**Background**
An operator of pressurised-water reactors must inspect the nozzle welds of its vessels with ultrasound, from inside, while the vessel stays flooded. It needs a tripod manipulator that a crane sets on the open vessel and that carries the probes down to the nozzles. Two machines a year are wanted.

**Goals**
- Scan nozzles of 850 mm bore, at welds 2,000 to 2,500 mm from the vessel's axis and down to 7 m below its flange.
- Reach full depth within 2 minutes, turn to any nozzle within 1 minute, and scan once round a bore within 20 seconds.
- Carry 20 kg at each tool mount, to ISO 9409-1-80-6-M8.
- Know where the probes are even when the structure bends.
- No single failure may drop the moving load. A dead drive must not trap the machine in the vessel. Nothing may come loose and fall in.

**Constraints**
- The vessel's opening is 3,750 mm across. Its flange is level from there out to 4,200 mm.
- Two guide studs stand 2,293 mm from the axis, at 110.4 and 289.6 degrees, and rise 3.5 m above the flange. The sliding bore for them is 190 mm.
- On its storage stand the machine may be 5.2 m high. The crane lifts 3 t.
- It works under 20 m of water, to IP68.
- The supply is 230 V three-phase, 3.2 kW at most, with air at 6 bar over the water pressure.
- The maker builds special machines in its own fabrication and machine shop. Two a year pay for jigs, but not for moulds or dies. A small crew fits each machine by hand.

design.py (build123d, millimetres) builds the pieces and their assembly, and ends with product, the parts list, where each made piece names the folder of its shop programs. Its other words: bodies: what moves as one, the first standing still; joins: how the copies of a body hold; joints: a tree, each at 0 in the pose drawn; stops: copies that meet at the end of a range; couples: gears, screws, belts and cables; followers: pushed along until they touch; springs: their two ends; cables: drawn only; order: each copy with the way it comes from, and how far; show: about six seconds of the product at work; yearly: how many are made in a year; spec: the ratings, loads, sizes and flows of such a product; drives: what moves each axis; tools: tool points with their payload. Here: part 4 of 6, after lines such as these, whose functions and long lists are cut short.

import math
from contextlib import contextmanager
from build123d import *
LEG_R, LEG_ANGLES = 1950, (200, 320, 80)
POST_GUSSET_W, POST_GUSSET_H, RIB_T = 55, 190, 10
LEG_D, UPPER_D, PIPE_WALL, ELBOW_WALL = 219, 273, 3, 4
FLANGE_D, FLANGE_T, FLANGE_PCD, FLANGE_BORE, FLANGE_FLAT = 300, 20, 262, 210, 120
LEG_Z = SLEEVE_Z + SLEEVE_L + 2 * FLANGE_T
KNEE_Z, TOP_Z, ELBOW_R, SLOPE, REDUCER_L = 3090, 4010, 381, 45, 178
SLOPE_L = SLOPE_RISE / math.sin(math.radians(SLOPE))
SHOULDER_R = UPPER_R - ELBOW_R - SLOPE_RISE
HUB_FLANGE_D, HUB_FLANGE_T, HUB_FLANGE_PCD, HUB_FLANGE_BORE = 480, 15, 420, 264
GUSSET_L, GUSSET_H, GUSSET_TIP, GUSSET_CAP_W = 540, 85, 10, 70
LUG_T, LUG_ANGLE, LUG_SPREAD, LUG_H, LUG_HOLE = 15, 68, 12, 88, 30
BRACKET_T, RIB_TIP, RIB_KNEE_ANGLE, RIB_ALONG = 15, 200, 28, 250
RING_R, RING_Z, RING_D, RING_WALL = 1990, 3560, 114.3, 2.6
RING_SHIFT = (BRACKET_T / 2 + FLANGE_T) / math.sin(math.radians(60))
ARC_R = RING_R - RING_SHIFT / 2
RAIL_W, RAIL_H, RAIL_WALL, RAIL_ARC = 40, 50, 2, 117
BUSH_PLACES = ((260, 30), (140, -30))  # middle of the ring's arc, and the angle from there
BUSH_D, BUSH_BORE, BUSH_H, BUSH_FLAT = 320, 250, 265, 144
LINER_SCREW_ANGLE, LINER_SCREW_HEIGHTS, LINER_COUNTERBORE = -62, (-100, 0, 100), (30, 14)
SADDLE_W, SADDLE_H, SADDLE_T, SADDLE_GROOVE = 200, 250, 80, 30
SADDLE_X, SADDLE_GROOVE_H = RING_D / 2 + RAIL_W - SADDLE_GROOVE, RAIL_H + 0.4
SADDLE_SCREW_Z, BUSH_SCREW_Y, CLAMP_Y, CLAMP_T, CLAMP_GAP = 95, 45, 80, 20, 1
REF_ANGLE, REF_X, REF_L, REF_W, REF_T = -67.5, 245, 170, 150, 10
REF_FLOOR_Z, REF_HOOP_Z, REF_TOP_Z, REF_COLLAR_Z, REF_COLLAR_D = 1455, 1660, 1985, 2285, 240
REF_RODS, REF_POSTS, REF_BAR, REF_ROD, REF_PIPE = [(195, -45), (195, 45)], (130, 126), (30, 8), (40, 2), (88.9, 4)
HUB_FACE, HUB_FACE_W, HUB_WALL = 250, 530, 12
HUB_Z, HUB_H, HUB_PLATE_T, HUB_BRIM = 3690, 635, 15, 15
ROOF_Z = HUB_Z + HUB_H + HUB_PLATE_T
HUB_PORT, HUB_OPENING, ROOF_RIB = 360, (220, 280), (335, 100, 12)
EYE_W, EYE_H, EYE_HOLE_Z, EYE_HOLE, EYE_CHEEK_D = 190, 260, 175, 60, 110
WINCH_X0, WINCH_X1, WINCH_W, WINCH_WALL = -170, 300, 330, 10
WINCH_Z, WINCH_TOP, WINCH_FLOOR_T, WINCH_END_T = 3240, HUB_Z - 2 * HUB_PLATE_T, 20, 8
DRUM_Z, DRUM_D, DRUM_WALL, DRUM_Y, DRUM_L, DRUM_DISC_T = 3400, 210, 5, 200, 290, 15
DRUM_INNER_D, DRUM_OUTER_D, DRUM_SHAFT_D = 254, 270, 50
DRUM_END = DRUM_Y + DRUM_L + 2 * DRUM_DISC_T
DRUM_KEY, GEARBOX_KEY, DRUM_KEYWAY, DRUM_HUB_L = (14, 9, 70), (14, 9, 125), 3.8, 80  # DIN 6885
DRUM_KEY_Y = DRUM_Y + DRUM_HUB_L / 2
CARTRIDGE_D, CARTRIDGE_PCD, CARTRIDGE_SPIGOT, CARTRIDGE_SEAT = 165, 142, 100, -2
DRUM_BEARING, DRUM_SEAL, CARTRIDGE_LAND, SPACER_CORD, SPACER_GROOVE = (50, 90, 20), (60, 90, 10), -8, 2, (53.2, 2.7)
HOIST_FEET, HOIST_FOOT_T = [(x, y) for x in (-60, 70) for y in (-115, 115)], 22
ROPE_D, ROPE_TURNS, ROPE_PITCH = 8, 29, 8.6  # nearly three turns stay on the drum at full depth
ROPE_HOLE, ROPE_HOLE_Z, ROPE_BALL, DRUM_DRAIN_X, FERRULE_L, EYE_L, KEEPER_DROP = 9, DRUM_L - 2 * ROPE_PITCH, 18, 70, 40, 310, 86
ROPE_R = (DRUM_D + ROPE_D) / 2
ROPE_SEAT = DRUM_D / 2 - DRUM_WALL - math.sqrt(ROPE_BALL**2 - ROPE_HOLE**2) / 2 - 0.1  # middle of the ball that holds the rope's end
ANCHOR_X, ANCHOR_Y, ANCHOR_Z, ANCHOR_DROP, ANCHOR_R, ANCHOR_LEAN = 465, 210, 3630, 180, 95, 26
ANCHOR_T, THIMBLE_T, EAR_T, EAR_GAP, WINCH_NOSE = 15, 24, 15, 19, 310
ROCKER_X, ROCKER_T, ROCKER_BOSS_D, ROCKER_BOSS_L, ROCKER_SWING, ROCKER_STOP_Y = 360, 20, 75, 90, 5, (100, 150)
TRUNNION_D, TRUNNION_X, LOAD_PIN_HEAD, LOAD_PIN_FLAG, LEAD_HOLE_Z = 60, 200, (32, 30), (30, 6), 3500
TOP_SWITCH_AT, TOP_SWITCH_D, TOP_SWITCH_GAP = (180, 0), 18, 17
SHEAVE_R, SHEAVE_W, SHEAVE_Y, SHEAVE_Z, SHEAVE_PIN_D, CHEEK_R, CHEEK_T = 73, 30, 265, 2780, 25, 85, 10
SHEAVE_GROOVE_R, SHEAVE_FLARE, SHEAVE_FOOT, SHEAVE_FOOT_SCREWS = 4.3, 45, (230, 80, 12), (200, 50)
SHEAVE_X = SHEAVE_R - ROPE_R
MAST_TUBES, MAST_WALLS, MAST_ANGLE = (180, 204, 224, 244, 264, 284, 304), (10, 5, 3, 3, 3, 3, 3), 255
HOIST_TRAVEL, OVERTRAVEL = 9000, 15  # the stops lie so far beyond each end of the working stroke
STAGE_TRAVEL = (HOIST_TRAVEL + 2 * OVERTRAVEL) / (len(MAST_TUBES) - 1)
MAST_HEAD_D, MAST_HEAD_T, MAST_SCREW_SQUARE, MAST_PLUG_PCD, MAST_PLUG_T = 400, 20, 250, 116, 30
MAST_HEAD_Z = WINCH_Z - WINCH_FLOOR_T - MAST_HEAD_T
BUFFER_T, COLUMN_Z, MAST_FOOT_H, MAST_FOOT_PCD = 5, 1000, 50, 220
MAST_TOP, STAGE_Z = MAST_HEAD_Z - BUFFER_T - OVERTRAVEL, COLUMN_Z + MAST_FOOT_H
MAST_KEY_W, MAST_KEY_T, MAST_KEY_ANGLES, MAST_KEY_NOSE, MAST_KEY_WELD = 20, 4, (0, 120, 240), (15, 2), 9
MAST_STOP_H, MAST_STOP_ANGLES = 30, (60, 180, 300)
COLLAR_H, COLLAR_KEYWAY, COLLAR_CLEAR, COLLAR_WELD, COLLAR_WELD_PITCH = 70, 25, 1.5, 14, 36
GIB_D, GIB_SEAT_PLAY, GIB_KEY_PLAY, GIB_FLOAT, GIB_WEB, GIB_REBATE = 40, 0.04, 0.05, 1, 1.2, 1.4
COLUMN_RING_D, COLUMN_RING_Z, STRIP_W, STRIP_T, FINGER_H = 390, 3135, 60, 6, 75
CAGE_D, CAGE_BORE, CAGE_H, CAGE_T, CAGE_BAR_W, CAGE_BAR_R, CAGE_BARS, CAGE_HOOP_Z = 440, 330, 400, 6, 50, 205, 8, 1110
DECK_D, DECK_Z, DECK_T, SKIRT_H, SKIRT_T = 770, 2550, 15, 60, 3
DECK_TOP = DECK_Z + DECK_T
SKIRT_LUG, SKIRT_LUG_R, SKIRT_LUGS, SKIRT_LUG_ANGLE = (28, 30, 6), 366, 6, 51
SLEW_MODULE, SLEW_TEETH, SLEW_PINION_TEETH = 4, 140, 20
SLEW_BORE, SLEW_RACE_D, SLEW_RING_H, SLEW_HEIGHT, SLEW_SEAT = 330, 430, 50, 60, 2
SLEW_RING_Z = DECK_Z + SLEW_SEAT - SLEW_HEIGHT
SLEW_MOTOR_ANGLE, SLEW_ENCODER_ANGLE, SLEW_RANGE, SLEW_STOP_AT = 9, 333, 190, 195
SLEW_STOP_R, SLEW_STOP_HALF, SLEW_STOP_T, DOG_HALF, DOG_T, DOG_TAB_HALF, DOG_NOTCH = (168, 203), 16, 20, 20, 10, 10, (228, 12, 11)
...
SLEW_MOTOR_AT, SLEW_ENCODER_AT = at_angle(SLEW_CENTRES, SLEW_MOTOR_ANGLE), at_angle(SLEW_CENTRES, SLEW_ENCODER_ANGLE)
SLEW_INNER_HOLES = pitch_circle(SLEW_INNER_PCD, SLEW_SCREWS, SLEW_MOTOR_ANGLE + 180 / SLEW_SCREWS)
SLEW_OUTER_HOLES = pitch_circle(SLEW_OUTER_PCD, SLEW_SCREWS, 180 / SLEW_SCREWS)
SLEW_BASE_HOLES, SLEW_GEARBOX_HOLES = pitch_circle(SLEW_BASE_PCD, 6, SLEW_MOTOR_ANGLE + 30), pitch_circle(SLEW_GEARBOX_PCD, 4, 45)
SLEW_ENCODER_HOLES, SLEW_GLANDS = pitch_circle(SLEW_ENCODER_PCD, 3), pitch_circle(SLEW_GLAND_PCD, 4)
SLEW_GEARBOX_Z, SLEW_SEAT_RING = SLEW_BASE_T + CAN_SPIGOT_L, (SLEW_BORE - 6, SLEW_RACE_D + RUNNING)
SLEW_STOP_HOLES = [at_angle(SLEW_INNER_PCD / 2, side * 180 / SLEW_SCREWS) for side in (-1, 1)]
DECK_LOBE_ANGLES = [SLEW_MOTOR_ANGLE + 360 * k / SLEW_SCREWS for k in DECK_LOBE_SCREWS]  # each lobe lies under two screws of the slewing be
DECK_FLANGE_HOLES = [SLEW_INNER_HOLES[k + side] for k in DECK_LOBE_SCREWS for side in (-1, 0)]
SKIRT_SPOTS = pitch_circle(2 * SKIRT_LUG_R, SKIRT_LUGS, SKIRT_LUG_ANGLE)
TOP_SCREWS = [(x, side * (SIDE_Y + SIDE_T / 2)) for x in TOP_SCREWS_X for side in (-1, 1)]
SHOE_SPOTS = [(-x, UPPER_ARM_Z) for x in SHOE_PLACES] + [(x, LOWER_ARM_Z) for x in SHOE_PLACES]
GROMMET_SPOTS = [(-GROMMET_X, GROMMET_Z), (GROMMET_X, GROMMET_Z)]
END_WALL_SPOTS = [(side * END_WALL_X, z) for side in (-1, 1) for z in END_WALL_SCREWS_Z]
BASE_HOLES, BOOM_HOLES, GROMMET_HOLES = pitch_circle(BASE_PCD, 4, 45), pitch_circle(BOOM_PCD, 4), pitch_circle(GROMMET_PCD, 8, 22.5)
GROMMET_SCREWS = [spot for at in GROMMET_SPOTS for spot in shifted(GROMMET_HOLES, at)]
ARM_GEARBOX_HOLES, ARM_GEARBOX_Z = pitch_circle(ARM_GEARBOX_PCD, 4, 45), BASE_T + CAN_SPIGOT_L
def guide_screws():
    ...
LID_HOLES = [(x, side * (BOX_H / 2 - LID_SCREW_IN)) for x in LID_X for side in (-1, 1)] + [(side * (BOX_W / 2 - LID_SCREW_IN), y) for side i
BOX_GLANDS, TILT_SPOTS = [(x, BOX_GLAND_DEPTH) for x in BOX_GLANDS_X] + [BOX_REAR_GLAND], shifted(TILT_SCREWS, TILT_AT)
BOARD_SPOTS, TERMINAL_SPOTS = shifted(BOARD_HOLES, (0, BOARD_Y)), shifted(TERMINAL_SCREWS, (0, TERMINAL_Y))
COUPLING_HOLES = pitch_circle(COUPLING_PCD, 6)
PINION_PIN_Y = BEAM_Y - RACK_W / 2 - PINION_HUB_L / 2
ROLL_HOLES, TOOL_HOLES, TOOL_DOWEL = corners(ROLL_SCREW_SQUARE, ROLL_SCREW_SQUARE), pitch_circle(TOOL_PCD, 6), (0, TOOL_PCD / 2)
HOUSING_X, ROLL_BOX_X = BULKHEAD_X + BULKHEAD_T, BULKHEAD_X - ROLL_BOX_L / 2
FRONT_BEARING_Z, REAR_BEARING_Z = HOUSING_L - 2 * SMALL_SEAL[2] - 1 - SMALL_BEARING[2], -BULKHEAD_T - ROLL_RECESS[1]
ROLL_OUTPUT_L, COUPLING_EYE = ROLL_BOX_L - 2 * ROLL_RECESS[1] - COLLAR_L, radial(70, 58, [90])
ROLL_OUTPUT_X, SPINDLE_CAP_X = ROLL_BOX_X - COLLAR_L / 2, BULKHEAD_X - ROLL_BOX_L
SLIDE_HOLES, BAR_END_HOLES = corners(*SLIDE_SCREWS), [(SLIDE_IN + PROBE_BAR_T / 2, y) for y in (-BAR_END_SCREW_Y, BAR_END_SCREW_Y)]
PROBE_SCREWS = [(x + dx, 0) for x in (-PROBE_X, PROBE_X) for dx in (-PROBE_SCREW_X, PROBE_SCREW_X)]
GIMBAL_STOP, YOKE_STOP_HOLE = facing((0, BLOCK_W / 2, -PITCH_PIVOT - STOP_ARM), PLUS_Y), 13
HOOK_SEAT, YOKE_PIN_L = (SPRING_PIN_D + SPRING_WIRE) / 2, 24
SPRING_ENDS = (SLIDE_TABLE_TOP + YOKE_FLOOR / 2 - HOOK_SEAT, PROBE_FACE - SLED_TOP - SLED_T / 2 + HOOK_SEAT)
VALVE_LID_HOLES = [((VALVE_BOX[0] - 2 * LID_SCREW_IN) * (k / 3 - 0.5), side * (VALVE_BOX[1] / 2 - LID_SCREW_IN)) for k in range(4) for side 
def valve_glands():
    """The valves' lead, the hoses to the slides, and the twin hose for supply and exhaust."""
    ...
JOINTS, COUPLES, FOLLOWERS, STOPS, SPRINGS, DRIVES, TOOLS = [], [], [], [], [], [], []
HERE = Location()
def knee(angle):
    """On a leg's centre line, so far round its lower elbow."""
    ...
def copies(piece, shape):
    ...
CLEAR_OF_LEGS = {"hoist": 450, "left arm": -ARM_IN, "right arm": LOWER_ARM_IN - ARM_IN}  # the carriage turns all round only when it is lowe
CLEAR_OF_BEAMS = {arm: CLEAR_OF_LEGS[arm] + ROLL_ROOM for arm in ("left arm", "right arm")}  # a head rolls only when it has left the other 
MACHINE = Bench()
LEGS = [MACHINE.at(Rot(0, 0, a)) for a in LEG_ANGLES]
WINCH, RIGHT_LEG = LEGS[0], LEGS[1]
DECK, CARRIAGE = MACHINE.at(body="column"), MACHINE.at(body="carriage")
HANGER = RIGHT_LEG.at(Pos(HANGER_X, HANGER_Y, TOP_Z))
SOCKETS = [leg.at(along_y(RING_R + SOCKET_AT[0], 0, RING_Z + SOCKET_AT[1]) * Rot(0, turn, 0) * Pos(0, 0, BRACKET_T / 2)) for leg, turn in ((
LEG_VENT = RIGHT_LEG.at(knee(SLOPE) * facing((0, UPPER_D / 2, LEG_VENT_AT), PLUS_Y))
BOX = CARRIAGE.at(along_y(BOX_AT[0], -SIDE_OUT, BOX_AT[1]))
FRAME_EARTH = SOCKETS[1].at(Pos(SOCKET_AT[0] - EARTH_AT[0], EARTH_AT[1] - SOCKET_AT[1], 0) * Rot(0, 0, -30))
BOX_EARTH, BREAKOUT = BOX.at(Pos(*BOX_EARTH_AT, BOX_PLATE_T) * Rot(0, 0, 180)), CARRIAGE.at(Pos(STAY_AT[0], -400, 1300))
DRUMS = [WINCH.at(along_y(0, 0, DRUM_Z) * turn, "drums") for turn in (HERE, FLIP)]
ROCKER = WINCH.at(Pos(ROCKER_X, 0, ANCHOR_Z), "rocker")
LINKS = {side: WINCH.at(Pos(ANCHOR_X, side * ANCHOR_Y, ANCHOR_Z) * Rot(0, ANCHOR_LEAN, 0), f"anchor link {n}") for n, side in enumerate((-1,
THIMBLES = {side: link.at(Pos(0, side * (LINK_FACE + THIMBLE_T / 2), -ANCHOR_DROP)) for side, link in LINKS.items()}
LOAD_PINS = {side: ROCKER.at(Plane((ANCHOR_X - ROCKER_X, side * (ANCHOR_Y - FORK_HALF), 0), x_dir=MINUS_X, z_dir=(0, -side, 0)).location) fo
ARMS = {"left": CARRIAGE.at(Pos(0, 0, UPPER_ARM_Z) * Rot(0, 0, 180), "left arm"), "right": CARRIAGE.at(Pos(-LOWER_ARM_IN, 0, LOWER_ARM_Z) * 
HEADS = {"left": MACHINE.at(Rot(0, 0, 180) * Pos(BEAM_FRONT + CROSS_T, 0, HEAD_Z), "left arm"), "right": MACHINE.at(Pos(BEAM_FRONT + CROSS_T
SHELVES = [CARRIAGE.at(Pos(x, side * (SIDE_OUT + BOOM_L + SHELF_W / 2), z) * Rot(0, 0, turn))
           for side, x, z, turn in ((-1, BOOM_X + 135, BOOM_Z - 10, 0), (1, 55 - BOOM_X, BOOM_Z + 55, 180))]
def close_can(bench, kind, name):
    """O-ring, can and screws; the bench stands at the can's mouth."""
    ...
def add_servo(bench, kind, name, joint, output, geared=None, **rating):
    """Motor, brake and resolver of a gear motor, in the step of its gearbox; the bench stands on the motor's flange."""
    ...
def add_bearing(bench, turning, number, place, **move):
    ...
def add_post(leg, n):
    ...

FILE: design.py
def add_reference_rack(axis, leg_tube):
    rack = axis.at(Rot(0, 0, REF_ANGLE))
    top = rack.put("Reference top", Pos(0, 0, REF_TOP_Z), travel=1000, weld=leg_tube)
    rods = rack.put("Reference rod", *level(REF_RODS, REF_TOP_Z + REF_T), weld=top)
    rack.put("Reference collar", Pos(0, 0, REF_COLLAR_Z), travel=700, weld=[leg_tube, *rods])
    rack.screws(12, 16, level(REF_RODS, REF_COLLAR_Z + REF_T))
    pipe = rack.put("Reference pipe", Pos(REF_X, 0, REF_FLOOR_Z + REF_T), way=DOWN, weld=top)
    posts = rack.put("Reference post", *[Pos(REF_X + x, y, REF_FLOOR_Z + REF_T) for x, y in corners(*REF_POSTS)], way=DOWN, weld=top)
    rack.put("Reference hoop", Pos(REF_X, 0, REF_HOOP_Z), way=DOWN, travel=250, weld=[pipe, *posts])
    rack.put("Reference floor", Pos(REF_X, 0, REF_FLOOR_Z), way=DOWN, weld=[pipe, *posts])


def add_cable_bushes(bench):
    inside = bench.at(Rot(0, 0, GUIDE_SCREW_ANGLE) * Pos(CABLE_BUSH_PLAY / 2, 0, 0))  # the screws draw them against the sleeve
    inside.put("Cable liner", travel=GUIDE_L)
    inside.put("Cable bush", *[turn * Pos(0, 0, GUIDE_L / 2) for turn in (HERE, FLIP)])
    bench.screws(8, 25, guide_screws())


def add_leg(leg, n):
    axis = leg.at(Pos(LEG_R, 0, 0))
    under = Pos(HUB_FACE + HUB_FLANGE_T, 0, TOP_Z - UPPER_D / 2)
    with leg.aside(f"leg {n}", travel=600):  # TIG welds, purged with argon
        flange = axis.put("Leg flange", Pos(0, 0, LEG_Z - FLANGE_T))
        last = axis.put("Leg tube", Pos(0, 0, LEG_Z), weld=flange)
        if leg is RIGHT_LEG:
            add_reference_rack(axis, last)
        last = axis.put("Pipe reducer", Pos(0, 0, KNEE_Z - REDUCER_L), weld=last)
        elbow = leg.put("Pipe elbow", knee(0), weld=last)
        slope = leg.put("Slope tube", knee(SLOPE), weld=elbow)
        shoulder = leg.put("Pipe elbow", knee(SLOPE) * Pos(0, 0, SLOPE_L), weld=slope)
        top = leg.put("Top tube", along_x(HUB_FACE + HUB_FLANGE_T, 0, TOP_Z), way=MINUS_X, weld=shoulder)
        flange = leg.put("Hub flange", along_x(HUB_FACE, 0, TOP_Z), way=MINUS_X, weld=top)
        web = leg.put("Brace web", under * along_y(0, RIB_T / 2), way=DOWN, weld=[top, flange])
        lean = math.degrees(math.atan2(GUSSET_H - GUSSET_TIP, GUSSET_L))
        leg.put("Brace cap", under * Pos(0, 0, -GUSSET_H) * Rot(0, -lean, 0) * Pos(GUSSET_L / 2, 0, -RIB_T), way=DOWN, weld=web)
        leg.put("Lifting lug", along_y(SHOULDER_R, LUG_T / 2, TOP_Z - ELBOW_R), way=UP, weld=shoulder)
        bracket = leg.put("Ring bracket", along_y(RING_R, BRACKET_T / 2, RING_Z), way=(1, 0, 1), weld=[elbow, slope])
        for pipe, place in ((elbow, knee(RIB_KNEE_ANGLE)), (slope, knee(SLOPE) * Pos(0, 0, RIB_ALONG))):
            for turn in (HERE, FLIP):
                leg.at(place * turn).put("Bracket rib", Pos(0, 0, -RIB_T / 2), way=(1, 1, 0), weld=[pipe, bracket])
        if leg is RIGHT_LEG:
            hanger = HANGER.put("Cable hanger", Pos(0, 0, -HUB_WALL / 2), way=MINUS_Y, weld=top)
            HANGER.put("Cable sleeve", way=MINUS_Y, weld=hanger)
            HANGER.put("Cable strap", along_y(0, GUIDE_D / 2 + 45, -HUB_WALL / 2), way=DOWN, weld=hanger)
            HANGER.put("Hanger rib", along_x(-RIB_T / 2, -HANGER_Y), way=UP, weld=[hanger, top])
            add_cable_bushes(HANGER)
            LEG_VENT.put("Leg grommet", snap=slope)
    axis.screws(12, 35, level(FLANGE_HOLES, LEG_Z), singly=True, travel=130)


def add_hub():
    with WINCH.aside("hub", DOWN, 900):
        floor = WINCH.put("Hub floor", Pos(0, 0, HUB_Z - HUB_PLATE_T))
        faces = WINCH.put("Hub face", *[Rot(0, 0, a) * along_x(HUB_FACE - HUB_WALL, 0, TOP_Z) for a in (0, 120, 240)], weld=floor)
        strips = [WINCH.at(Rot(0, 0, 60 + 120 * k)).put("Hub corner", along_x(HUB_CORNER[0], 0, HUB_Z + HUB_H / 2), weld=[floor, faces[k], faces[(k + 1) % 3]]) for k in range(3)]
        WINCH.put("Hub top", Pos(0, 0, HUB_Z + HUB_H), weld=faces + strips)
    with WINCH.aside("hub roof"):
        roof = WINCH.put("Hub roof", Pos(0, 0, ROOF_Z))
        upright = WINCH.at(Rot(0, 0, 60) * along_x(0, 0, ROOF_Z + HUB_PLATE_T))
        eye = upright.put("Lifting eye", Pos(0, 0, -HUB_PLATE_T / 2), way=PLUS_Y, weld=roof)
        upright.put("Eye cheek", *[Pos(0, EYE_HOLE_Z, 0) * turn * Pos(0, 0, HUB_PLATE_T / 2) for turn in (HERE, FLIP)], weld=eye)
        for k, angle in enumerate(HUB_CORNER_ANGLES):  # the first rib meets the eye squarely, and the others at 30 degrees
            root = HUB_PLATE_T + ROOF_RIB[2] * math.cos(math.radians(30)) if k else HUB_PLATE_T / 2
            WINCH.at(Rot(0, 0, angle)).put("Roof rib", along_y(root, ROOF_RIB[2] / 2, ROOF_Z + HUB_PLATE_T), way=PLUS_X, weld=[roof, eye])
    WINCH.screws(12, 30, level(HUB_SCREWS, ROOF_Z + HUB_PLATE_T))
    for leg in LEGS:
        leg.at(along_x(HUB_FACE, 0, TOP_Z)).screws(12, 30, level(HUB_FLANGE_HOLES, HUB_FLANGE_T), singly=True)


def add_earth(bench):
    bench.put("Earth terminal", travel=200)
    bench.screws(6, 10, [Pos(0, 0, 0.8)], travel=200)


def add_ring():
    for n, leg in enumerate(LEGS, 1):
        arc, far = leg.at(Pos(*at_angle(RING_SHIFT, 60), RING_Z)), leg.at(Rot(0, 0, 120))
        with leg.aside(f"ring arc {n}", travel=1200):
            pipe = arc.put("Ring arc")
            arc.put("Ring rail", Rot(0, 0, (120 - RAIL_ARC) / 2), weld=pipe)
            leg.put("Tapped ring flange", along_y(RING_R, BRACKET_T / 2 + FLANGE_T, RING_Z), weld=pipe)
            far.put("Ring flange", along_y(RING_R, -BRACKET_T / 2, RING_Z), way=PLUS_Y, weld=pipe)
    for leg in LEGS:
        leg.at(along_y(RING_R, -BRACKET_T / 2, RING_Z)).screws(12, 55, level(RING_HOLES, FLANGE_T), singly=True, travel=200)
    for socket in SOCKETS:
        socket.put("Base connector", travel=60)
        socket.screws(6, 20, level(SOCKET_HOLES, 8), singly=True, travel=200)
    add_earth(FRAME_EARTH)
    for middle, angle in BUSH_PLACES:
        seat = MACHINE.at(Rot(0, 0, middle) * Pos(RING_SHIFT, 0, RING_Z) * Rot(0, 0, angle) * Pos(ARC_R, 0, 0))
        k = LEG_ANGLES.index(middle - 60)
        saddle, bush = seat.at(along_x(SADDLE_X)), seat.at(Pos(SADDLE_X + SADDLE_T + BUSH_FLAT, 0, 0))
        saddle.put("Bush saddle")
        seat.put("Ring clamp", *[along_y(0, y + CLAMP_T / 2) for y in (-CLAMP_Y, CLAMP_Y)], way=MINUS_X, travel=150)
        saddle.screws(10, 100, level(corners(2 * CLAMP_Y, 2 * SADDLE_SCREW_Z), SADDLE_T), "Sunk")
        with bush.aside(f"guide bush {k + 1}", PLUS_X):
            bush.put("Guide bush")
            bush.put("Guide liner", way=DOWN, travel=300)
            bush.screws(12, 45, liner_screws(BUSH_D - 2 * LINER_COUNTERBORE[1]), travel=65)
        saddle.screws(12, 100, level(corners(2 * BUSH_SCREW_Y, 2 * SADDLE_SCREW_Z), 0, DOWN), singly=True)


def key_place(shaft_d, key, z):
    return Plane((shaft_d / 2 - key_depth(key), 0, z), x_dir=UP, z_dir=PLUS_X).location


def rope_eye(side):
    """At the ferrule, with z along the rope toward its sheave."""
    fall = math.hypot(ANCHOR_X - SHEAVE_X, ANCHOR_Z - SHEAVE_Z) - ANCHOR_DROP
    way = (0, side * (SHEAVE_Y - ANCHOR_Y - LINK_FACE - THIMBLE_T / 2), -fall)
    return THIMBLES[side].at(Plane((0, 0, 0), x_dir=MINUS_X, z_dir=way).location * Pos(0, 0, EYE_L))


def add_anchors(flange):
    """Both dead falls hang from one rocker, each by a swinging link on a load pin."""
    axle = ROCKER.at(along_x())
    with ROCKER.aside("rocker", PLUS_X):
        beam = axle.put("Rocker", Pos(0, 0, -ROCKER_T / 2))
        boss = axle.put("Rocker boss", Pos(0, 0, -ROCKER_BOSS_L / 2), weld=beam)
        ROCKER.put("Anchor ear", *[along_y(ANCHOR_X - ROCKER_X, y + dy) for y in (-ANCHOR_Y, ANCHOR_Y) for dy in (-EAR_GAP / 2, FORK_HALF)], way=PLUS_X, weld=beam)
        axle.put("Rocker bush", *[turn * Pos(0, 0, ROCKER_BOSS_L / 2) for turn in (HERE, FLIP)], press=boss)
    end = axle.at(Pos(0, 0, ROCKER_HALF), "frame")
    end.put("Drum washer")
    end.screws(12, 30, [Pos(0, 0, 6)])
    ROCKER.joint("rocker", "hinge", "frame", PLUS_X, range=[-ROCKER_SWING, ROCKER_SWING], holds_by="load")
    STOPS.extend({"joint": "rocker", "at": side * ROCKER_SWING, "between": [beam, flange]} for side in (-1, 1))
    for side, link in LINKS.items():
        face, pin = link.at(Plane((0, side * LINK_FACE, 0), x_dir=(-side, 0, 0), z_dir=(0, side, 0)).location), LOAD_PINS[side]
        with link.aside(link.body, DOWN):
            plate = face.put("Anchor link", Pos(0, 0, -ANCHOR_T))
            face.put("Link bush", press=plate)
            face.put("Rope thimble", Pos(0, -ANCHOR_DROP, 0))
            face.screws(16, 40, [Pos(0, -ANCHOR_DROP, THIMBLE_T)])
        pin.put("Load pin")
        pin.screws(6, 20, [Pos(LOAD_PIN_FLAG[0], 0, LOAD_PIN_FLAG[1])])
        pin.put("Anchor nut", Pos(0, 0, -LOAD_PIN_GRIP) * FLIP, travel=40)
        rope_eye(side).put("Rope ferrule")
        link.joint(link.body, "hinge", "rocker", PLUS_Y, range=[2 - ANCHOR_LEAN, 2], holds_by="load")  # it lines up with its fall, nearly plumb at full depth


def add_winch():
    centre, shaft, ends = WINCH.at(Pos(0, 0, DRUM_Z)), DRUMS[0], DRUMS
    with WINCH.aside("winch", DOWN, 400):
        floor = WINCH.put("Winch floor", Pos(0, 0, WINCH_Z - WINCH_FLOOR_T))
        sides = centre.put("Winch side", along_y(0, WINCH_W / 2), along_y(0, WINCH_WALL - WINCH_W / 2), way=UP, weld=floor)
        back, front = (WINCH.put(piece, along_x(x, 0, WINCH_Z), way=UP, travel=450, weld=[floor, *sides]) for piece, x in (("Winch end", WINCH_X0), ("Winch front", WINCH_X1 - WINCH_END_T)))
        trunnion = WINCH.put("Trunnion", along_x(TRUNNION_X, 0, ANCHOR_Z), way=UP, weld=front)
        flange = WINCH.put("Winch flange", Pos(0, 0, WINCH_TOP), weld=[*sides, back, front, trunnion])
        WINCH.put("Winch grommet", along_x(WINCH_X1, 0, LEAD_HOLE_Z), snap=front)
        WINCH.put("Top switch", Pos(*TOP_SWITCH_AT, WINCH_Z), travel=520)
        WINCH.put("Gearbox shim", Pos(0, 0, WINCH_Z), travel=500)
        centre.put("Hoist gearbox", travel=500)
        output = shaft.put("Hoist gearbox output", with_last=True)
        add_servo(centre.at(Pos(0, 0, HOIST_NECK_Z)), "Hoist", "hoist", "hoist", output, "drums", rated=17000, peak=17000, speed=105)
        WINCH.screws(12, 35, level(HOIST_FEET, WINCH_Z + SHIM_T + HOIST_FOOT_T))
        close_can(centre.at(Pos(0, 0, HOIST_NECK_Z - CAN_SPIGOT_L)), "Hoist", "hoist")
        with shaft.aside("drum shaft", travel=750):
            shaft.put("Drum shaft")
            shaft.put("Key {}x{}x{}".format(*GEARBOX_KEY), key_place(DRUM_SHAFT_D, GEARBOX_KEY, 0), travel=20, press="Drum shaft-1")
        for n, end in enumerate(ends, 1):
            wall = end.at(Pos(0, 0, WINCH_W / 2), "frame")
            end.put("Gearbox spacer", Pos(0, 0, WINCH_W / 2 + CARTRIDGE_SEAT) * FLIP, way=UP, travel=460)
            end.put(f"O-ring {DRUM_SHAFT_D}", Pos(0, 0, WINCH_W / 2 + CARTRIDGE_SEAT - SPACER_GROOVE[1] / 2), step={"in_place": "opened"})
            with wall.aside(f"cartridge {n}", travel=400):
                cartridge = wall.put("Bearing cartridge")
                add_bearing(wall, "drums", 6210, Pos(0, 0, CARTRIDGE_SEAT), press=cartridge)
                wall.put("Lip seal 60", Pos(0, 0, CARTRIDGE_SEAT + DRUM_BEARING[2] + 2), Pos(0, 0, CARTRIDGE_LAND) * FLIP, press=cartridge)  # both lips face the water
            wall.screws(8, 25, level(CARTRIDGE_HOLES, 12))
    WINCH.screws(12, 30, level(HUB_SCREWS, WINCH_TOP, DOWN))
    for n, end in enumerate(ends, 1):
        end.put(f"O-ring {DRUM_SHAFT_D}", Pos(0, 0, WINCH_W / 2 + CARTRIDGE_SEAT + DRUM_BEARING[2] + SPACER_GROOVE[1] / 2), step={"in_place": "opened"})
        end.put("Drum spacer", Pos(0, 0, WINCH_W / 2 + CARTRIDGE_SEAT + DRUM_BEARING[2]), travel=350)
        end.put("Key {}x{}x{}".format(*DRUM_KEY), key_place(DRUM_SHAFT_D, DRUM_KEY, DRUM_KEY_Y), travel=20, press="Drum shaft-1")
        with end.aside(f"drum {n}", travel=350):
            hub = end.put("Drum hub", Pos(0, 0, DRUM_Y))
            barrel = end.put(("Left", "Right")[n - 1] + " drum barrel", Pos(0, 0, DRUM_Y + DRUM_DISC_T), weld=hub)
            end.put("Drum flange", Pos(0, 0, DRUM_END - DRUM_DISC_T), weld=barrel)
        end.put("Drum washer", Pos(0, 0, DRUM_END))
        end.screws(12, 30, [Pos(0, 0, DRUM_END + 6)])
        ball = end.put("Rope ball", facing((ROPE_SEAT, 0, DRUM_Y + DRUM_DISC_T + ROPE_HOLE_Z), PLUS_X), step={"path": [end.way((DRUM_DRAIN_X - ROPE_SEAT, 0, 0)), end.way((0, 0, 80))]})
        # The rope comes with its ball swaged on, and is threaded from inside the drum before it is wound and its eye is pressed
        end.put("Rope coil", Pos(0, 0, DRUM_END - DRUM_DISC_T - ROPE_TURNS * ROPE_PITCH), step={"in_place": "wound"}, linked=barrel, crimp=ball)
    add_anchors(flange)
    WINCH.put("Eye bolt", facing((*DEPTH_WIRE_AT, WINCH_Z - WINCH_FLOOR_T), DOWN), travel=30)
    shaft.joint("drums", "hinge", "frame")
    # Near the top the dead falls slant, and the drums turn a little less than this
    COUPLES.append({"follows": "drums", "drive": "hoist", "ratio": math.degrees(2 / ROPE_R), "cable": True})


MAST_BODIES = ["frame", "stage a", "stage b", "stage c", "stage d", "stage e", "column"]


def add_collars(bench, k, pipe):
    """Three gibs in the lower collar and two in the upper take just the five freedoms that a slide must lose. So twist, bow and pitch
    errors of the welded keys only shift the tube a little within its clearance, and can't bind it. The collars keep their distance at every depth.
    Both collars of a tube are welded in on one keyed mandrel, which lines up their keyways within 0.1 mm."""
    for depth in COLLAR_DEPTHS:
        bench.put("Mast collar " + "ABCDEF"[k - 1], Pos(0, 0, MAST_TOP - depth), way=UP, travel=depth + COLLAR_H, weld=pipe)
    for depth, angles in zip(COLLAR_DEPTHS, (MAST_KEY_ANGLES, MAST_KEY_ANGLES[1:])):
        for seat in (bench.at(Rot(0, 0, a)) for a in angles):
            seat.put("Mast gib", along_x(MAST_TUBES[k - 1] / 2 + GIB_FLOAT / 2, 0, MAST_TOP - depth) * Rot(0, 0, 90), step={"path": [seat.way((-30, 0, 0)), [0, 0, depth + COLLAR_H]]})


def add_inner_tube(k):
    bench, r = MACHINE.at(Rot(0, 0, MAST_ANGLE), MAST_BODIES[k]), MAST_TUBES[k] / 2
    foot = STAGE_Z + (0 if k else OVERTRAVEL)
    with bench.aside(f"mast tube {k + 1}", travel=STAGE_L + 50):
        pipe = bench.put("Stage tube " + "ABCDE"[k - 1] if k else "Fixed tube", Pos(0, 0, foot))
        bench.put("Mast key", *[Rot(0, 0, a) * along_x(r, 0, foot + STAGE_L / 2) * Rot(0, 0, 90) for a in MAST_KEY_ANGLES], weld=pipe)
        bench.put("Mast stop", *[Rot(0, 0, a) * along_x(r, 0, foot + MAST_STOP_H / 2) for a in MAST_STOP_ANGLES], weld=pipe)
        if k:
            add_collars(bench, k, pipe)
        else:
            WINCH.put("Mast plug", Pos(0, 0, MAST_HEAD_Z - MAST_PLUG_T), weld=pipe)


def add_column():
    bench, hoist = DECK.at(Rot(0, 0, MAST_ANGLE)), DECK.at(WINCH.frame)
    with bench.aside("column", travel=STAGE_L + 100):
        pipe = bench.put("Column", Pos(0, 0, COLUMN_Z))
        DECK.put("Deck flange", Pos(0, 0, DECK_TOP + SHIM_T), travel=700, weld=pipe)
        bench.put("Column strip", along_x(COLUMN_D / 2, 0, DECK_FLANGE_TOP), weld=pipe)
        hoist.put("Column ring", Pos(0, 0, COLUMN_RING_Z), weld=pipe)
        add_collars(bench, len(MAST_TUBES) - 1, pipe)
    DECK.put("Deck shim", *[Rot(0, 0, a) * Pos(0, 0, DECK_TOP) for a in DECK_LOBE_ANGLES], way=DOWN, travel=1600)
    DECK.put("Deck", Pos(0, 0, DECK_Z), way=DOWN, travel=1600)
    DECK.put("Slewing inner ring", Pos(0, 0, SLEW_RING_Z), way=DOWN, travel=1600)
    CARRIAGE.put("Slewing gear ring", Pos(0, 0, SLEW_RING_Z), with_last=True)
    DECK.screws(12, 50, level(DECK_FLANGE_HOLES, DECK_FLANGE_TOP), singly=True, travel=350)
    DECK.screws(12, 35, level([spot for spot in SLEW_INNER_HOLES if spot not in DECK_FLANGE_HOLES], DECK_TOP), singly=True, travel=350)
    with DECK.aside("deck skirt", DOWN, 1600):
        skirt = DECK.put("Deck skirt", Pos(0, 0, DECK_Z - SKIRT_H))
        DECK.put("Skirt lug", *[Rot(0, 0, SKIRT_LUG_ANGLE + 360 * k / SKIRT_LUGS) * Pos(SKIRT_LUG_R, 0, DECK_Z - SKIRT_LUG[2]) for k in range(SKIRT_LUGS)], weld=skirt)
    DECK.screws(6, 20, level(SKIRT_SPOTS, DECK_Z - SKIRT_LUG[2], DOWN), travel=80)
    stop = DECK.at(Rot(0, 0, SLEW_MOTOR_ANGLE + 180) * Pos(0, 0, SLEW_RING_Z + SLEW_HEIGHT - SLEW_RING_H - SLEW_STOP_T))
    stop.put("Slew stop", way=DOWN)
    stop.screws(12, 45, level(SLEW_STOP_HOLES, 0, DOWN))
    for n, side in enumerate((-1, 1), 1):
        axle, half = hoist.at(facing((SHEAVE_X, side * SHEAVE_Y, SHEAVE_Z), (0, side, 0))), SHEAVE_W / 2 + 0.5 + CHEEK_T
        wheel, seat = axle.at(body=f"sheave {n}"), hoist.at(Pos(SHEAVE_X, side * SHEAVE_Y, DECK_TOP))
        with seat.aside(f"sheave block {n}", (0, side, 0), 150):
            foot = seat.put("Sheave foot")
            cheeks = seat.put("Sheave cheek", *[along_y(0, y, SHEAVE_Z - DECK_TOP) for y in (CHEEK_T - half, half)], way=UP, weld=foot)
        seat.screws(10, 25, level(corners(*SHEAVE_FOOT_SCREWS), SHEAVE_FOOT[2]))
        wheel.put("Sheave", Pos(0, 0, -SHEAVE_W / 2), step={"from": UP, "travel": 180})
        axle.put("Sheave pin", Pos(0, 0, -half), step={"path": [axle.way((0, 0, -55)), [0, 0, 150]]})
        axle.put("End washer", Pos(0, 0, half))
        axle.screws(10, 25, [Pos(0, 0, half + 5)])
        hoist.put("Spring pin 6x50", facing((SHEAVE_X, side * (SHEAVE_Y - 25), SHEAVE_Z - KEEPER_DROP), (0, side, 0)), press=cheeks)
        wheel.joint(f"sheave {n}", "hinge", "column")


def add_carriage():
    dog = CARRIAGE.at(Rot(0, 0, SLEW_MOTOR_ANGLE) * Pos(0, 0, SLEW_RING_Z - DOG_NOTCH[2]), "slew dog")
    with CARRIAGE.aside("carriage", DOWN, 1550):
        CARRIAGE.put("Slew plate", Pos(0, 0, CARRIAGE_TOP))
        CARRIAGE.put("Tray wall", *[Rot(0, 0, 45 * k) * along_x(TRAY_AF / 2 - TRAY_WALL_T, 0, CARRIAGE_TOP + SLEW_PLATE_T + TRAY_WALL_H / 2) for k in range(8)], weld="Slew plate-1")
        CARRIAGE.put("End wall", *[Rot(0, 0, a) * along_x(-END_WALL_X - SIDE_T / 2, 0, END_WALL_Z) for a in (0, 180)], way=DOWN)
        for side, name, shelf in zip((-1, 1), ("Near", "Far"), SHELVES):
            face = lambda spots, y, out=1: [facing((x, side * y, z), (0, side * out, 0)) for x, z in spots]
            with CARRIAGE.aside(name.lower() + " side", (0, side, 0)):
                CARRIAGE.put(name + " side plate", along_y(0, SIDE_OUT if side > 0 else -SIDE_Y))
                for x, z in SHOE_SPOTS:
                    shoe = CARRIAGE.at(Plane((x, side * (SIDE_Y - SHIM_T), z), x_dir=PLUS_X, z_dir=(0, -side, 0)).location)
                    shoe.put("Shoe shim", Pos(0, 0, -SHIM_T))
                    shoe.put("Guide shoe")
                    shoe.screws(8, 25, level(corners(*SHOE_SCREWS), SHOE_FLOOR - SHOE_SINK), "Sunk")
                CARRIAGE.put("Grommet", *[Pos(x, side * SIDE_OUT, z) * Rot(-90 * side, 0, 0) for x, z in GROMMET_SPOTS])
                CARRIAGE.screws(5, 20, face(GROMMET_SCREWS, SIDE_OUT + GROMMET_T))
                boom = CARRIAGE.at(Plane((-side * BOOM_X, side * SIDE_OUT, BOOM_Z), x_dir=PLUS_X, z_dir=(0, side, 0)).location)
                with boom.aside(name.lower() + " camera boom"):
                    drum = boom.put("Camera boom")
                    board = shelf.put("Camera shelf", way=PLUS_Y if side * shelf.way(PLUS_Y)[1] > 0 else MINUS_Y, weld=drum)
                    shelf.put("Shelf rib", along_y(LAMP_X, SHELF_T / 2), way=DOWN, weld=board)
                boom.screws(8, 35, level(BOOM_HOLES, -SIDE_T, DOWN))
            CARRIAGE.screws(8, 40, face(END_WALL_SPOTS, SIDE_OUT), "Sunk")
            if side < 0:
                CARRIAGE.put("Tie bar", along_y(LOBE_AT[0], 0, LOBE_AT[1]), way=PLUS_Y)
            CARRIAGE.screws(12, 45, face([LOBE_AT], SIDE_OUT), "Sunk")
        CARRIAGE.screws(10, 35, level(TOP_SCREWS, CARRIAGE_TOP + SLEW_PLATE_T))
        spacer = CARRIAGE.put("Slew spacer", Pos(0, 0, CARRIAGE_TOP + SLEW_PLATE_T))
        ring = dog.put("Slew dog")
    CARRIAGE.screws(12, 130, level(SLEW_OUTER_HOLES, CARRIAGE_TOP, DOWN))
    CARRIAGE.at(Pos(0, 0, SLEW_RING_Z + SLEW_RING_H / 2)).joint("slew", "hinge", "column", range=[-SLEW_RANGE, SLEW_RANGE], after=CLEAR_OF_LEGS)
    dog.joint("slew dog", "hinge", "carriage", range=[-DOG_SWING, DOG_SWING])
    STOPS.extend({"joint": "slew dog", "at": side * DOG_SWING, "between": [ring, spacer]} for side in (-1, 1))
    FOLLOWERS.append({"joint": "slew dog", "between": [ring, "Slew stop-1"], "pushed": True})

def add_slew_drive():
    base = DECK.at(Pos(*SLEW_MOTOR_AT, DECK_TOP))
    shaft, ratio = base.at(Rot(0, 0, SLEW_MOTOR_ANGLE + 180), "slew pinion"), -SLEW_TEETH / SLEW_PINION_TEETH
    with base.aside("slew drive", travel=150):
        housing = base.put("Slew base")
        for turn in (HERE, FLIP):  # back to back: one lip faces the purge air, and one the water
            base.put("Lip seal 50", Pos(0, 0, 1 - DECK_T + SLEW_SEAL[2]) * turn, way=DOWN, press=housing)
        inner = add_bearing(base, shaft.body, 6210, Pos(0, 0, SLEW_BEARING_Z), press=housing)
        base.put("Slew gearbox", Pos(0, 0, SLEW_GEARBOX_Z), travel=150)
        output = shaft.put("Slew gearbox output", Pos(0, 0, SLEW_GEARBOX_Z), with_last=True, press=inner)
        add_servo(base.at(Pos(0, 0, SLEW_GEARBOX_Z + SLEW_GEARBOX_L)), "Slew", "slew", "slew", output, "slew pinion", rated=1600, peak=3200, speed=9)
        base.screws(8, 25, level(SLEW_GEARBOX_HOLES, SLEW_GEARBOX_Z + GEARBOX_FLANGE_T))
        low = SLEW_PINION_Z - DECK_TOP
        pinion = shaft.put("Slew pinion", Pos(0, 0, low), way=DOWN)
        shaft.put("End washer", Pos(0, 0, low) * FLIP)
        shaft.screws(10, 25, [Pos(0, 0, low - 5) * FLIP])
        close_can(base.at(Pos(0, 0, SLEW_BASE_T)), "Slew", "slew")
    base.screws(8, 35, level(SLEW_BASE_HOLES, SLEW_BASE_T))
    shaft.joint("slew pinion", "hinge", "column")
    COUPLES.append({"follows": "slew pinion", "drive": "slew", "ratio": ratio, "between": [pinion, "Slewing gear ring-1"]})
    encoder = DECK.at(Pos(*SLEW_ENCODER_AT, DECK_TOP))
    wheel = encoder.at(Rot(0, 0, SLEW_ENCODER_ANGLE + 180), "slew encoder")
    encoder.put("Slew encoder")
    pinion = wheel.put("Slew encoder pinion", with_last=True)
    encoder.screws(6, 25, level(SLEW_ENCODER_HOLES, 12))
    wheel.joint("slew encoder", "hinge", "column")
    COUPLES.append({"follows": "slew encoder", "drive": "slew", "ratio": ratio, "between": [pinion, "Slewing gear ring-1"]})
    depth = DECK.at(WINCH.frame * Pos(*DEPTH_ENCODER_AT, DECK_TOP))
    depth.put("Depth encoder")
    depth.screws(8, 25, level(DEPTH_ENCODER_FEET, 10))


def add_mast():
    bench = DECK.at(Rot(0, 0, MAST_ANGLE))
    with MACHINE.aside("mast and carriage", path=[(0, 0, -150), (0, -3500, 0)]):
        for k in range(len(MAST_TUBES) - 1):
            add_inner_tube(k)
        add_column()
        add_carriage()
        with bench.aside("mast foot", DOWN):
            foot = bench.put("Mast foot", Pos(0, 0, COLUMN_Z))
            bench.put("Foot buffer", Pos(0, 0, STAGE_Z - BUFFER_T), glue=foot)
        bench.screws(8, 20, radial(COLUMN_D / 2, COLUMN_Z + MAST_FOOT_H / 2, MAST_FOOT_ANGLES))
        with bench.aside("hose cage", DOWN, 450):
            floor = bench.put("Cage floor", Pos(0, 0, COLUMN_Z - CAGE_T))
            bars = bench.put("Cage bar", *[Rot(0, 0, 360 * (k + 0.5) / CAGE_BARS) * along_x(CAGE_BAR_R, 0, COLUMN_Z + CAGE_H / 2) for k in range(CAGE_BARS)], weld=floor)
            bench.put("Cage hoop", Pos(0, 0, CAGE_HOOP_Z), travel=320, weld=bars)
            bench.put("Cage rim", Pos(0, 0, COLUMN_Z + CAGE_H), weld=bars)
        bench.screws(8, 20, level(MAST_FOOT_HOLES, COLUMN_Z - CAGE_T, DOWN))
        for piece, port in zip(("Parking coupling", "Parking socket"), FOOT_PORTS):
            bench.put(piece, port)
        add_slew_drive()
        with WINCH.aside("mast head"):
            head = WINCH.put("Mast head", Pos(0, 0, MAST_HEAD_Z))
            MACHINE.put("Head finger", *[Rot(0, 0, MAST_ANGLE + a) * along_x(MAST_HEAD_D / 2, 0, MAST_HEAD_Z + MAST_HEAD_T - FINGER_H / 2) for a in MAST_KEY_ANGLES], weld=head)
            WINCH.put("Mast buffer", Pos(0, 0, MAST_HEAD_Z - BUFFER_T), way=DOWN, glue=head)
        WINCH.screws(16, 45, level(MAST_PLUG_HOLES, MAST_HEAD_Z + MAST_HEAD_T))
    WINCH.screws(16, 40, level(MAST_HEAD_HOLES, MAST_HEAD_Z, DOWN), singly=True, travel=110)
    # The whole stroke needs the vessel under the feet: on the pedestals the floor is in the way.
    DECK.at(Pos(0, 0, MAST_TOP - COLLAR_H / 2)).joint("hoist", "slide", "frame", DOWN, range=[0, HOIST_TRAVEL])
    for k, body in enumerate(MAST_BODIES[1:-1], 1):
        letter, raised = "ABCDE"[k - 1], OVERTRAVEL if k == 1 else 0
        MACHINE.at(Pos(0, 0, MAST_TOP - COLLAR_H / 2), body).joint(body, "slide", MAST_BODIES[k - 1], DOWN, range=[0, STAGE_TRAVEL - raised])
        STOPS.append({"joint": body, "at": STAGE_TRAVEL - raised, "between": [f"Mast collar {letter}-1", f"Mast stop-{3 * k}"]})
        FOLLOWERS.append({"joint": body, "between": [f"Stage tube {letter}-1", "Foot buffer-1"], "toward": 1})  # rides down on the foot until the stops catch it


def add_probe_slide(bench, name):
    table = bench.at(body=name + " slide")
    cross, sled = (table.at(Pos(0, 0, PROBE_FACE), f"{name} {part}") for part in ("gimbal", "sled"))
    with bench.aside(name + " slide"):
        cylinder, rod = bench.put("Air slide body"), table.put("Air slide table", with_last=True)
        bench.put("Slide bracket", way=PLUS_X)
        bench.screws(6, 110, level(SLIDE_HOLES, -SLIDE_BODY[2], DOWN))
        yoke = table.put("Gimbal yoke", along_x(-YOKE_T / 2, 0, SLIDE_TABLE_TOP), way=UP)
        table.put("Dowel 4x24", along_y(0, YOKE_PIN_L / 2, SLIDE_TABLE_TOP + YOKE_FLOOR / 2), way=PLUS_Y, travel=60, press=yoke)
        table.screws(5, 16, level([(0, -YOKE_SCREW_Y), (0, YOKE_SCREW_Y)], SLIDE_TABLE_TOP + YOKE_FLOOR))
        with sled.aside(name + " sled"):
            carrier = sled.put("Probe sled")
            sled.put("Dowel 4x40", along_y(0, SLED_W / 2, -SLED_TOP - SLED_T / 2), press=carrier)
            pivot = cross.put("Gimbal block")
            cross.put("Dowel 6x32", along_x(-ROLL_PIN[1] / 2, 0, -ROLL_PIVOT), press=pivot)  # the probes keep it in
            sled.put("Probe", *[Rot(0, 0, a) * Pos(PROBE_X, 0, -SLED_TOP) for a in (0, 180)])
            sled.screws(4, 16, level(PROBE_SCREWS, -SLED_TOP - SLED_T, DOWN))
        cross.put("Dowel 8x75", along_y(0, PITCH_PIN[1] / 2, -PITCH_PIVOT), press=pivot)
        cross.screws(4, 12, [Pos(0, YOKE_SCREW_Y, PITCH_PIN[0] / 2 - PITCH_PIVOT + 12)], "Set")
        stop = cross.put("Cap screw M4x10", GIMBAL_STOP, travel=25)
        spring = table.put("Centring spring", Pos(0, 0, SPRING_ENDS[0]), step={"in_place": "opened"})
    bench.screws(8, 30, level(BAR_END_HOLES, SLIDE_BRACKET_T))
    table.joint(name + " slide", "slide", bench.body, range=[0, SLIDE_STROKE])
    DRIVES.append({"joint": name + " slide", "by": [cylinder, rod], "rated": 90, "peak": 90, "speed": 50})
    SPRINGS.append({"copy": spring, "from": [table.body, table.point(z=SPRING_ENDS[0])], "to": [sled.body, table.point(z=SPRING_ENDS[1])]})
    pitch = round(2 * math.degrees(math.asin((YOKE_STOP_HOLE - THREADS[4][0]) / 4 / STOP_ARM)), 1)
    for part, on, under, axis, limit, between in ((cross, table, PITCH_PIVOT, PLUS_Y, pitch, [stop, yoke]), (sled, cross, ROLL_PIVOT, PLUS_X, GIMBAL_TILT, [carrier, pivot])):
        part.at(Pos(0, 0, -under)).joint(part.body, "hinge", on.body, axis, range=[-limit, limit], holds_by="load")
        STOPS.extend({"joint": part.body, "at": side * limit, "between": between} for side in (-1, 1))


def add_valve_box(head):
    box, height = head.at(Pos(VALVE_BOX_X, 0, -TRUSS_H / 2) * FLIP), VALVE_BOX[2]
    with box.aside(head.body + " valve box"):
        box.put("Valve box")
        box.put("Valve block", Pos(0, 0, VALVE_FLOOR))
        box.screws(4, 16, level(VALVE_SCREWS, VALVE_FLOOR + 10))
        for piece, port in zip(("Bulkhead connector", "Cable gland", "Hose coupling"), valve_glands()):
            box.put(piece, port)
        box.put("Valve seal", Pos(0, 0, height))
        box.put("Valve lid", Pos(0, 0, height))
        box.screws(5, 16, level(VALVE_LID_HOLES, height + VALVE_LID_T))
    box.screws(8, 16, level(VALVE_HANGERS, -TRUSS_T, DOWN))


def seal_spindle(bench, holder, spigot_end, mouth, seal):
    """An O-ring on the spigot, and two lips that face the water."""
    bench.put(f"O-ring {ROLL_RECESS[0] - 5}", Pos(0, 0, spigot_end + ROLL_RECESS[1] / 2), step={"in_place": "opened"})
    for k in (2, 1):
        bench.put(f"Lip seal {seal[0]}", Pos(0, 0, mouth - k * seal[2]), press=holder)


def add_head(side):
    head, name = HEADS[side], side + " roll"
    cap = head.at(facing((SPINDLE_CAP_X, 0, 0), MINUS_X))
    rolls, gearbox, housing = head.at(body=side + " head"), head.at(Pos(ROLL_BOX_X, 0, 0)), head.at(along_x(HOUSING_X))
    with head.aside(side + " head", PLUS_X):
        root = head.put("Truss root", along_x(COUPLING_L))
        head.put("Head coupling", along_x(), way=MINUS_X, weld=root)
        bottom = head.put("Truss bottom", Pos(0, 0, -TRUSS_H / 2), way=DOWN, weld=root)
        wall = head.put("Truss bulkhead", along_x(BULKHEAD_X), way=UP, weld=bottom)
        top = head.put("Truss top", Pos(0, 0, TRUSS_H / 2 - TRUSS_T), weld=root)
        for y, way in ((TRUSS_W / 2, PLUS_Y), (TRUSS_T - TRUSS_W / 2, MINUS_Y)):
            head.put("Truss side", along_y(COUPLING_L, y), way=way, weld=[root, bottom, wall, top])
        head.put("Truss grommet", Pos(PROBE_CABLE_X, 0, TRUSS_H / 2), snap=top)
        head.at(along_x()).put("Eye bolt", *COUPLING_EYE, travel=30)
        add_valve_box(head)
        with gearbox.aside(name + " drive"):
            gearbox.put("Roll gearbox")
            output = rolls.put("Roll gearbox output", along_x(ROLL_OUTPUT_X) * FLIP, with_last=True)
            cap.put("Roll encoder", Pos(0, 0, -ROLL_RECESS[1]), with_last=True)
            add_servo(gearbox.at(Pos(0, 0, ROLL_NECK_Z)), "Roll", name, name, output, rated=100, peak=200, speed=30)
            close_can(gearbox.at(Pos(0, 0, ROLL_NECK_Z - CAN_SPIGOT_L)), "Roll", name)
            with cap.aside(name + " cap"):
                seal_spindle(cap, cap.put("Spindle cap"), -ROLL_RECESS[1], SPINDLE_CAP_L - 1, SPINDLE_SEAL)
            cap.screws(6, 25, level(ROLL_HOLES, HOUSING_FLANGE_T))
        with head.aside(side + " spindle", PLUS_X, 350):
            spindle = rolls.put("Spindle", along_x(SPINDLE_X))
            flange = rolls.put("Tool flange", along_x(TOOL_X), weld=spindle)
            with head.aside(side + " spindle housing", MINUS_X, 400):
                shell = housing.put("Spindle housing")
                add_bearing(housing, rolls.body, 6005, Pos(0, 0, REAR_BEARING_Z), way=DOWN, press=shell)
                add_bearing(housing, rolls.body, 6005, Pos(0, 0, FRONT_BEARING_Z), press=shell)
                seal_spindle(housing, shell, REAR_BEARING_Z, HOUSING_L, SMALL_SEAL)
            collar = rolls.at(along_x(HOUSING_X + REAR_BEARING_Z - COLLAR_L))
            collar.put("Spindle collar", way=DOWN, travel=150)
            collar.screws(6, 8, radial(JOURNAL_D / 2 + 8, COLLAR_L / 2, [90]), "Set")
            rolls.at(along_x(ROLL_OUTPUT_X)).put("Key {}x{}x{}".format(*SPINDLE_KEY), key_place(JOURNAL_D, SPINDLE_KEY, 0), travel=20, press=spindle)
        housing.screws(6, 35, level(ROLL_HOLES, HOUSING_FLANGE_T), singly=True)
        bar = rolls.at(along_x(TOOL_X))
        bar.put("Dowel 8x20", Pos(*TOOL_DOWEL, -10), press=flange)
        bar.put("Probe bar")
        bar.screws(8, 35, level(TOOL_HOLES, PROBE_BAR_T))
        for turn, end in ((0, "upper"), (180, "lower")):
            add_probe_slide(rolls.at(Rot(turn, 0, 0) * Pos(TOOL_X - SLIDE_IN, 0, PROBE_BAR_L / 2)), f"{side} {end}")
    rolls.at(Pos(HOUSING_X + HOUSING_L / 2, 0, 0)).joint(name, "hinge", head.body, PLUS_X, range=[-ROLL_RANGE, ROLL_RANGE], after=CLEAR_OF_BEAMS)
    TOOLS.append({"on": flange, "at": head.point(TOOL_X), "payload_kg": 20})


def add_arm(side):
    arm, upper = ARMS[side], side == "left"
    drawn_in = 0 if upper else LOWER_ARM_IN
    bars = [arm.at(Plane((0, y * (BEAM_Y + BEAM_W / 2), 0), x_dir=PLUS_X, z_dir=(0, y, 0)).location) for y in (1, -1)]

    def add_buffers(end):
        x, stroke = STOPS_X[end], drawn_in + (-ARM_IN, ARM_OUT)[end]
        for bar, first_shoe in zip(bars, (1, 1 + len(SHOE_SPOTS))):
            buffer = bar.put("Arm buffer", Pos(x, 0, BAR_FACE))
            STOPS.append({"joint": arm.body, "at": stroke, "between": [buffer, f"Guide shoe-{first_shoe + end + (0 if upper else 2)}"]})
            bar.screws(6, 20, level([(x, -STOP_SCREW_Z), (x, STOP_SCREW_Z)], BAR_FACE + STOP_T), "Sunk")

    with arm.aside(side + " arm", PLUS_X, 2500):
        cross = arm.at(along_x(BEAM_FRONT))
        head = cross.put("Upper cross head" if upper else "Lower cross head")
        beams = [arm.put(piece, Pos(0, y, 0), way=MINUS_X, weld=head) for piece, y in (("Left beam", BEAM_Y), ("Right beam", -BEAM_Y))]
        if upper:
            end = arm.put("Beam end", along_x(BEAM_REAR, BEAM_Y), way=MINUS_X, weld=beams[0])
            arm.put("Beam grommet", facing((BEAM_REAR, BEAM_Y, BEAM_END_HOLE_Z), MINUS_X), snap=end)
        else:
            arm.put("Beam grommet", Pos(BEAM_CABLE_X, -BEAM_Y, BEAM_H / 2), snap=beams[1])
        for bar, y in zip(bars, (BEAM_Y, -BEAM_Y)):
            bar.put("Bar spacer")
            bar.put("Guide bar", Pos(0, 0, BAR_SPACER_T))
            bar.screws(6, 25, level([(x, 0) for x in BAR_SCREWS_X], BAR_FACE), "Sunk")
            arm.put("Rack shim", Pos(RACK_X, y, BEAM_H / 2))
            rack = arm.put("Rack", Pos(RACK_X, y, BEAM_H / 2 + SHIM_T))
            arm.put("Cap screw M6x16", *level([(RACK_X + x, y) for x in RACK_SCREWS_X], BEAM_H / 2 - BEAM_WALL, DOWN), travel=BEAM_H + 20)
        add_buffers(0)
        add_head(side)
        HEADS[side].at(along_x()).screws(8, 35, level(COUPLING_HOLES, -CROSS_T, DOWN))
    add_buffers(1)
    arm.at(Pos(SHOE_PLACES[0] + drawn_in, 0, 0)).joint(arm.body, "slide", "carriage", PLUS_X, range=[drawn_in - ARM_IN, drawn_in + ARM_OUT])
    add_arm_drive(arm, side, PINION_X + drawn_in, rack)


def add_arm_drive(arm, side, x, rack):
    past_gap = (x - RACK_X) % RACK_PITCH - RACK_PITCH / 2
    shaft = arm.at(along_y(x, 0, PINION_UP) * Rot(0, 0, -90 - math.degrees(past_gap / PINION_R)), side + " pinions")
    ends = [shaft.at(turn) for turn in (HERE, FLIP)]
    pinions = []
    with shaft.aside(side + " pinion shaft", travel=750):
        bar = shaft.put("Pinion shaft")
        hexagon = shaft.put("Hand hexagon", Rot(0, 0, 90), travel=430)
        shaft.put("Spring pin 6x45", facing((-22.5, 0, 0), PLUS_X), press=[bar, hexagon])
        for end in ends:
            pinion = end.put("Arm pinion", Pos(0, 0, BEAM_Y), travel=220)
            pinions.append(pinion)
            end.put("Spring pin 6x45", facing((-22.5, 0, PINION_PIN_Y), PLUS_X), press=[bar, pinion])
    centre = shaft.point()
    for end in ends:
        y = round(end.way(UP)[1])
        base, turning = CARRIAGE.at(Plane((centre[0], y * BASE_Y, centre[2]), x_dir=(-y, 0, 0), z_dir=(0, y, 0)).location), end.at(Pos(0, 0, BASE_Y))
        name = f"{side} arm" if y > 0 else f"{side} encoder"
        base.put("Base shim", Pos(0, 0, -SHIM_T), travel=130)
        with base.aside(name + " base", travel=130):
            housing = base.put("Drive base" if y > 0 else "Encoder base")
            add_bearing(base, shaft.body, 6005, Pos(0, 0, BASE_SEAT), way=DOWN, press=housing)
            for k in (2, 1):  # both lips face the water
                base.put("Lip seal 30", Pos(0, 0, 1 - SIDE_T + k * SMALL_SEAL[2]) * FLIP, way=DOWN, press=housing)
        base.screws(6, 45, level(BASE_HOLES, BASE_T))
        turning.put("Key {}x{}x{}".format(*STUB_KEY), key_place(STUB_D, STUB_KEY, STUB_KEY_Z), travel=20, press=bar)
        base.put("Arm gearbox" if y > 0 else "Arm encoder", Pos(0, 0, ARM_GEARBOX_Z))
        output = turning.put("Arm gearbox output" if y > 0 else "Arm encoder hub", Pos(0, 0, ARM_GEARBOX_Z), with_last=True)
        if y > 0:
            add_servo(base.at(Pos(0, 0, ARM_GEARBOX_Z + ARM_GEARBOX_L)), "Arm", name, name, output, shaft.body, rated=1600, peak=3200, speed=94)
        base.screws(5, 20, level(ARM_GEARBOX_HOLES, ARM_GEARBOX_Z + GEARBOX_FLANGE_T))
        close_can(base.at(Pos(0, 0, BASE_T)), "Arm" if y > 0 else "Encoder", name)
    shaft.joint(shaft.body, "hinge", "carriage")
    COUPLES.append({"follows": shaft.body, "drive": arm.body, "ratio": math.degrees(1 / PINION_R), "between": [pinions[0], rack]})


def add_junction_box():
    top = BOX_PLATE_T + BOX_DEPTH
    with BOX.aside("junction box"):
        back = BOX.put("Box back")
        long_walls = [BOX.at(Rot(0, 0, a) * along_y(0, BOX_WALL - BOX_H / 2, BOX_PLATE_T)) for a in (0, 180)]
        walls = [wall.put("Box gland wall", weld=back) for wall in long_walls]
        BOX.put("Box side wall", *[Rot(0, 0, a) * along_x(BOX_W / 2 - BOX_WALL, 0, BOX_PLATE_T) for a in (0, 180)], weld=[back, *walls])
        for wall in long_walls:
            wall.put("Cable gland", *level(BOX_GLANDS, BOX_WALL))
        BOX.put("Standoff", *level(BOARD_SPOTS, BOX_PLATE_T))
        BOX.put("Valve and leak board", Pos(0, BOARD_Y, BOX_PLATE_T + STANDOFF_H), travel=200)
        BOX.screws(3, 8, level(BOARD_SPOTS, BOX_PLATE_T + STANDOFF_H + BOARD_T))
        BOX.put("Terminal strip", Pos(0, TERMINAL_Y, BOX_PLATE_T), travel=200)
        BOX.screws(3, 8, level(TERMINAL_SPOTS, BOX_PLATE_T + 4))
        BOX.put("Inclinometer", Pos(*TILT_AT, BOX_PLATE_T), travel=200)
        BOX.screws(3, 8, level(TILT_SPOTS, BOX_PLATE_T + 4))
        BOX.put("Leak probe", Pos(*LEAK_PROBE_AT, BOX_PLATE_T), travel=200, glue=back)
        add_earth(BOX_EARTH)
        BOX.put("Box seal", Pos(0, 0, top))
        BOX.put("Box lid", Pos(0, 0, top))
        BOX.screws(6, 25, level(LID_HOLES, top + BOX_PLATE_T))
    BOX.screws(8, 30, level(corners(*BOX_EARS), BOX_PLATE_T))


def add_fittings():
    for shelf in SHELVES:
        for piece, x in (("Lamp", LAMP_X), ("Camera", CAMERA_X)):
            shelf.put(piece, Pos(x, 0, SHELF_T))
            shelf.screws(6, 20, level([(x, -CAMERA_SCREW_Y), (x, CAMERA_SCREW_Y)], 0, DOWN))
    guide, foot = CARRIAGE.at(Pos(*GUIDE_AT)), CARRIAGE.at(along_y(GUIDE_AT[0], -SIDE_OUT, GUIDE_AT[2]))
    with guide.aside("cable arm", MINUS_Y):
        plate = foot.put("Cable arm foot")
        web = guide.put("Cable arm web", along_x(-GUIDE_ARM_T / 2, (GUIDE_ARM_L + GUIDE_D / 2) / 2), way=MINUS_Y, weld=plate)
        chords = [guide.put("Cable arm chord", Pos(0, 0, z), way=way, weld=[plate, web]) for z, way in ((-GUIDE_ARM_H / 2, DOWN), (GUIDE_ARM_H / 2 - GUIDE_ARM_T, UP))]
        guide.put("Cable sleeve", way=MINUS_Y, weld=[web, *chords])
        add_cable_bushes(guide)
    foot.screws(8, 25, level(corners(*GUIDE_FOOT_SCREWS), GUIDE_FOOT[2]))
    switch = CARRIAGE.at(along_y(SWITCH_AT[0], -SIDE_OUT, SWITCH_AT[1]))
    switch.put("Limit switch")
    switch.screws(5, 45, level(SWITCH_SCREWS, 30))
    CARRIAGE.put("Eye bolt", along_y(STAY_AT[0], -SIDE_OUT, STAY_AT[1]) * Rot(0, 0, 90))
    clamp = CARRIAGE.at(along_y(HOSE_CLAMP_AT[0], -SIDE_OUT, HOSE_CLAMP_AT[1]))
    clamp.put("Hose clamp")
    clamp.screws(6, 45, [Pos(0, 0, HOSE_CLAMP[2])])
    comb = CARRIAGE.at(along_y(COMB_AT[0], SIDE_OUT + COMB_T, COMB_AT[1]))
    comb.put("Hose comb", way=DOWN)
    comb.screws(8, 20, level(COMB_SCREWS, 0, DOWN))


for number, bench in enumerate(LEGS, 1):
    add_post(bench, number)
    add_leg(bench, number)
add_hub()
add_ring()
add_winch()
add_mast()
for hand in ARMS:
    add_arm(hand)
add_junction_box()
add_fittings()


if __name__ == "__main__":
    assembly = Compound(children=[
        *copies("Pedestal base", make_pedestal_base()),  # Pedestal base
        *copies("Pedestal plate", make_pedestal_plate()),  # Pedestal plate
        *copies("Pedestal channel", make_pedestal_channel()),  # Pedestal channel
        *copies("Foot", make_foot()),  # Foot
        *copies("Post side", make_post_side()),  # Post side
        *copies("Post rung", make_post_rung()),  # Post rung
        *copies("Post head", make_post_head()),  # Post head
        *copies("Post gusset", make_post_gusset()),  # Post gusset
